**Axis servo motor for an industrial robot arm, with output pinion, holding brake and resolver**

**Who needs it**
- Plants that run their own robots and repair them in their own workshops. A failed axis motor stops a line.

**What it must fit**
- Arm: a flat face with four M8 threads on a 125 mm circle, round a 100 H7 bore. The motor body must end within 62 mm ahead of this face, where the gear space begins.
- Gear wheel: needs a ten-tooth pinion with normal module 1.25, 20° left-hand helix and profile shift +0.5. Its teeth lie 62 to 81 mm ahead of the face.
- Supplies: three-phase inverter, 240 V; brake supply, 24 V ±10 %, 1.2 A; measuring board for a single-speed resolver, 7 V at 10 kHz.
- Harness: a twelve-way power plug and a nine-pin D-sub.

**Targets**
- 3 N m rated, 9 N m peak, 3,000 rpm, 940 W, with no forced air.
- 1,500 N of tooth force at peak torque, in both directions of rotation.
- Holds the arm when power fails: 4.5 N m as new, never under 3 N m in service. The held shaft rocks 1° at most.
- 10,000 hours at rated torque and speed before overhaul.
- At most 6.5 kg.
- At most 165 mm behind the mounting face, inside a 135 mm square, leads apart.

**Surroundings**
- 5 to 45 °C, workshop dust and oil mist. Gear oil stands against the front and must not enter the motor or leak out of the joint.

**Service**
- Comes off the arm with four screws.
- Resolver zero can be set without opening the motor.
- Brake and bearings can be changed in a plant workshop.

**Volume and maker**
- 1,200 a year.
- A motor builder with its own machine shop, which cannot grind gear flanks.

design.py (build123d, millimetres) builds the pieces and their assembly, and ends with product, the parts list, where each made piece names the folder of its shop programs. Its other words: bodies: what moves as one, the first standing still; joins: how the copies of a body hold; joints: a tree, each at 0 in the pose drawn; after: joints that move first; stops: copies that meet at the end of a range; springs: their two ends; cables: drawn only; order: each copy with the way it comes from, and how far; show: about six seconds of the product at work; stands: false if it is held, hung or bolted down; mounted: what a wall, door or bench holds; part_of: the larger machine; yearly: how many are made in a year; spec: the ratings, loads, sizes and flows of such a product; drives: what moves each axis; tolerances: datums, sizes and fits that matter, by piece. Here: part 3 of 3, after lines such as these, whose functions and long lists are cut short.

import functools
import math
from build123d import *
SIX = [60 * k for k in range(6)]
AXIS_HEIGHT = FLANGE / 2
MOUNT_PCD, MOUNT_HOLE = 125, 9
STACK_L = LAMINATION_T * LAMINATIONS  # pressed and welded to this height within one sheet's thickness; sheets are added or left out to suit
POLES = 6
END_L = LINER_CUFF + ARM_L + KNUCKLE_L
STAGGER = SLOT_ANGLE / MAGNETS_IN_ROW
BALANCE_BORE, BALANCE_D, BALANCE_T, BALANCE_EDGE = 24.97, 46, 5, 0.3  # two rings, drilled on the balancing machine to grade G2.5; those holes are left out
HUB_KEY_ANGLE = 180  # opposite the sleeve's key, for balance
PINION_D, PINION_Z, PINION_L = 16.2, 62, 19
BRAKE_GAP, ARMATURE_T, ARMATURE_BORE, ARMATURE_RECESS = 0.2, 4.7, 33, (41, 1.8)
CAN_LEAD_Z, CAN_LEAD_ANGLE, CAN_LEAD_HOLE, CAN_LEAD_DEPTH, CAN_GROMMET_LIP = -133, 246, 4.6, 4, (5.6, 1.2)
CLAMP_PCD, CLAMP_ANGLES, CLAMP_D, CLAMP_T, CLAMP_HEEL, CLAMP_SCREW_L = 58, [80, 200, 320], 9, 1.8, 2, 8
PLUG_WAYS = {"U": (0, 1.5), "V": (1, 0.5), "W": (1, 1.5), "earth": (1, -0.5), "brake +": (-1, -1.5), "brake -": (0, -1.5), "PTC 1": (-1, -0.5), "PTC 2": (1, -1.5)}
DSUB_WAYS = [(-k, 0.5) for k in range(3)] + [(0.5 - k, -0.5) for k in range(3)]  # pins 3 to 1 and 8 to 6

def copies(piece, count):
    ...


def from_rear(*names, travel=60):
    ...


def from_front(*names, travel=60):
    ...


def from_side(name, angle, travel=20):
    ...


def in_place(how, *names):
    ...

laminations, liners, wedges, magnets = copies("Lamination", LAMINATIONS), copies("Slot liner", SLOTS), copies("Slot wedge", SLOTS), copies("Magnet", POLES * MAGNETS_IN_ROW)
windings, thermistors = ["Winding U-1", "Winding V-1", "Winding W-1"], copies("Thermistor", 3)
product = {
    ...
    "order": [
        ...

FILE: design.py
        {"group": "wound stator", "steps": [
            {"put": [laminations[0]]}, *[from_front(name, travel=10) for name in laminations[1:]], from_rear(*liners, travel=STACK_L + END_L),
            *in_place("wound", *windings), *in_place("threaded", *wedges),  # the caps slide in past the coil ends while these are still loose
            *in_place("wound", *copies("Phase barrier", 2), *copies("End wrap", 2)), from_front("End insulator-1", travel=10), from_rear(*thermistors, travel=10)]},
        # The warmed housing takes the stator along two guide rods in the bolts' channels
        from_rear("@wound stator", travel=90), from_rear("Cover dowel-1", travel=15), from_front("Nose dowel-1", travel=20),
        {"group": "disc", "steps": [{"put": ["Brake disc-1"]}, from_front("Brake lining-1", travel=10), from_rear("Brake lining-2", travel=10)]},
        {"group": "brake", "steps": [
            {"put": ["Brake body-1"]}, from_rear("Brake coil-1", travel=25), from_rear("Coil grommet-1", travel=15), *in_place("poured", "Coil potting-1"),
            from_rear(*copies("Brake spring", 6), travel=25),
            from_rear("Armature-1", travel=20), from_rear(*copies("Guide sleeve", 3), travel=20), from_rear(*copies("Gap shim", 3), travel=20), from_rear("@disc", travel=20),
            from_rear("Fixed plate-1", travel=20), from_rear(*copies("Plate screw", 3), travel=30)]},
        {"group": "drive end", "steps": [
            {"put": ["Shaft-1"]}, from_front("Pinion-1", travel=45), from_rear("Balance ring-1", travel=130), from_side("Sleeve key-1", 0), from_rear("Rotor sleeve-1", travel=130),
            from_rear("Balance ring-2", travel=80), *[from_side(name, SIX[k % POLES] + k // POLES * STAGGER) for k, name in enumerate(magnets)], *in_place("wound", "Rotor band-1"),
            from_side("Hub key-1", HUB_KEY_ANGLE), from_front("Brake hub-1", travel=100), from_front("Hub circlip-1", travel=85),
            from_rear("Rear bearing outer ring-1", "Rear bearing inner ring-1"),
            # The rotor is balanced. The brake, released by 24 V, is then turned onto the hub's cone by hand and in view, and only after that is the bearing pressed on
            from_front("@brake", travel=90), from_front("Front bearing outer ring-1", "Front bearing inner ring-1"), from_front("Bearing circlip-1", travel=40), from_front("Bearing shim-1", travel=40),
            from_front("Nose-1", travel=95), from_rear(*copies("Brake screw", 3)), from_front("Shaft seal-1", travel=40), from_rear("Nose ring-1", travel=140)]},
        # The sleeved brake leads go ahead through their straight channel, and are drawn up from behind as the nose closes
        from_front("@drive end", travel=150), *in_place("threaded", "Brake sleeve-1"), from_rear(*copies("Stack clamp", 2), travel=30), from_rear(*copies("Nose bolt", 4), travel=100),
        # Each lead lies a third of a turn or more round the cover's room, so that it is tied to the anchor while the cover still stands off
        {"group": "cover", "steps": [
            {"put": ["Rear cover-1"]}, from_rear("Grommet-1", travel=15), from_front("Earth terminal-1", travel=35), from_front("Earth washer-1", travel=35), from_front("Earth screw-1", travel=40),
            from_front("Lead anchor-1", travel=35), from_front("Anchor screw-1", travel=40), from_front("Wave spring-1", travel=40), from_front("Cover ring-1", travel=10),
            *in_place("threaded", "Power sleeve-1", "Signal sleeve-1"), *in_place("tied", "Anchor tie-1")]},
        from_rear("@cover", travel=80), from_rear(*copies("Cover washer", 4), travel=30), from_rear(*copies("Cover screw", 4), travel=50), *in_place("tied", "Cable tie-1"),
        from_rear("Resolver spacer-1", travel=40), from_rear("Resolver stator-1", "Resolver rotor-1", travel=30), from_rear("Tail washer-1", travel=10), from_rear("Tail screw-1", travel=20),
        *[from_side(name, a, 8) for name, a in zip(copies("Resolver clamp", 3), CLAMP_ANGLES)], from_rear(*copies("Clamp screw", 3), travel=35),
        from_side("Resolver grommet-1", CAN_LEAD_ANGLE, 10), *in_place("threaded", "Resolver sleeve-1"),
        from_rear("Power plug-1", *copies("Power pin", len(PLUG_WAYS)), travel=30), from_rear("Signal plug shell-1", "Signal plug insert-1", *copies("Signal pin", len(DSUB_WAYS)), travel=30),
        from_side("Nameplate-1", 90), {"put": copies("Plate rivet", 2), "from": [0, 0, 1], "travel": 15}, from_front("Mounting ring-1", travel=90),
    ],
    "show": [{"move": {"brake": BRAKE_GAP}, "seconds": 0.5}, {"move": {"shaft": 1080}, "seconds": 3}, {"move": {"shaft": 0}, "seconds": 2}, {"move": {"brake": 0}, "seconds": 0.5}],
    "tolerances": {"Balance ring": {"features": [{"at": [0, 0, BALANCE_T / 2], "d": BALANCE_BORE, "size": "JS7"}]}},  # the brass keeps its grip on the hot rotor
    "spec": {
        "grams": 5600,
        "volts": 240, "watts": 940,
        "mates": [["Housing-1", f"PCD {MOUNT_PCD}"]],
        "loads": [{"joint": "shaft", "newton_metres": 9}, {"on": "Pinion-1", "newtons": 1500, "way": [0, 0, -1], "at": [PINION_Z + PINION_L / 2, 0, AXIS_HEIGHT]}],
    },
}
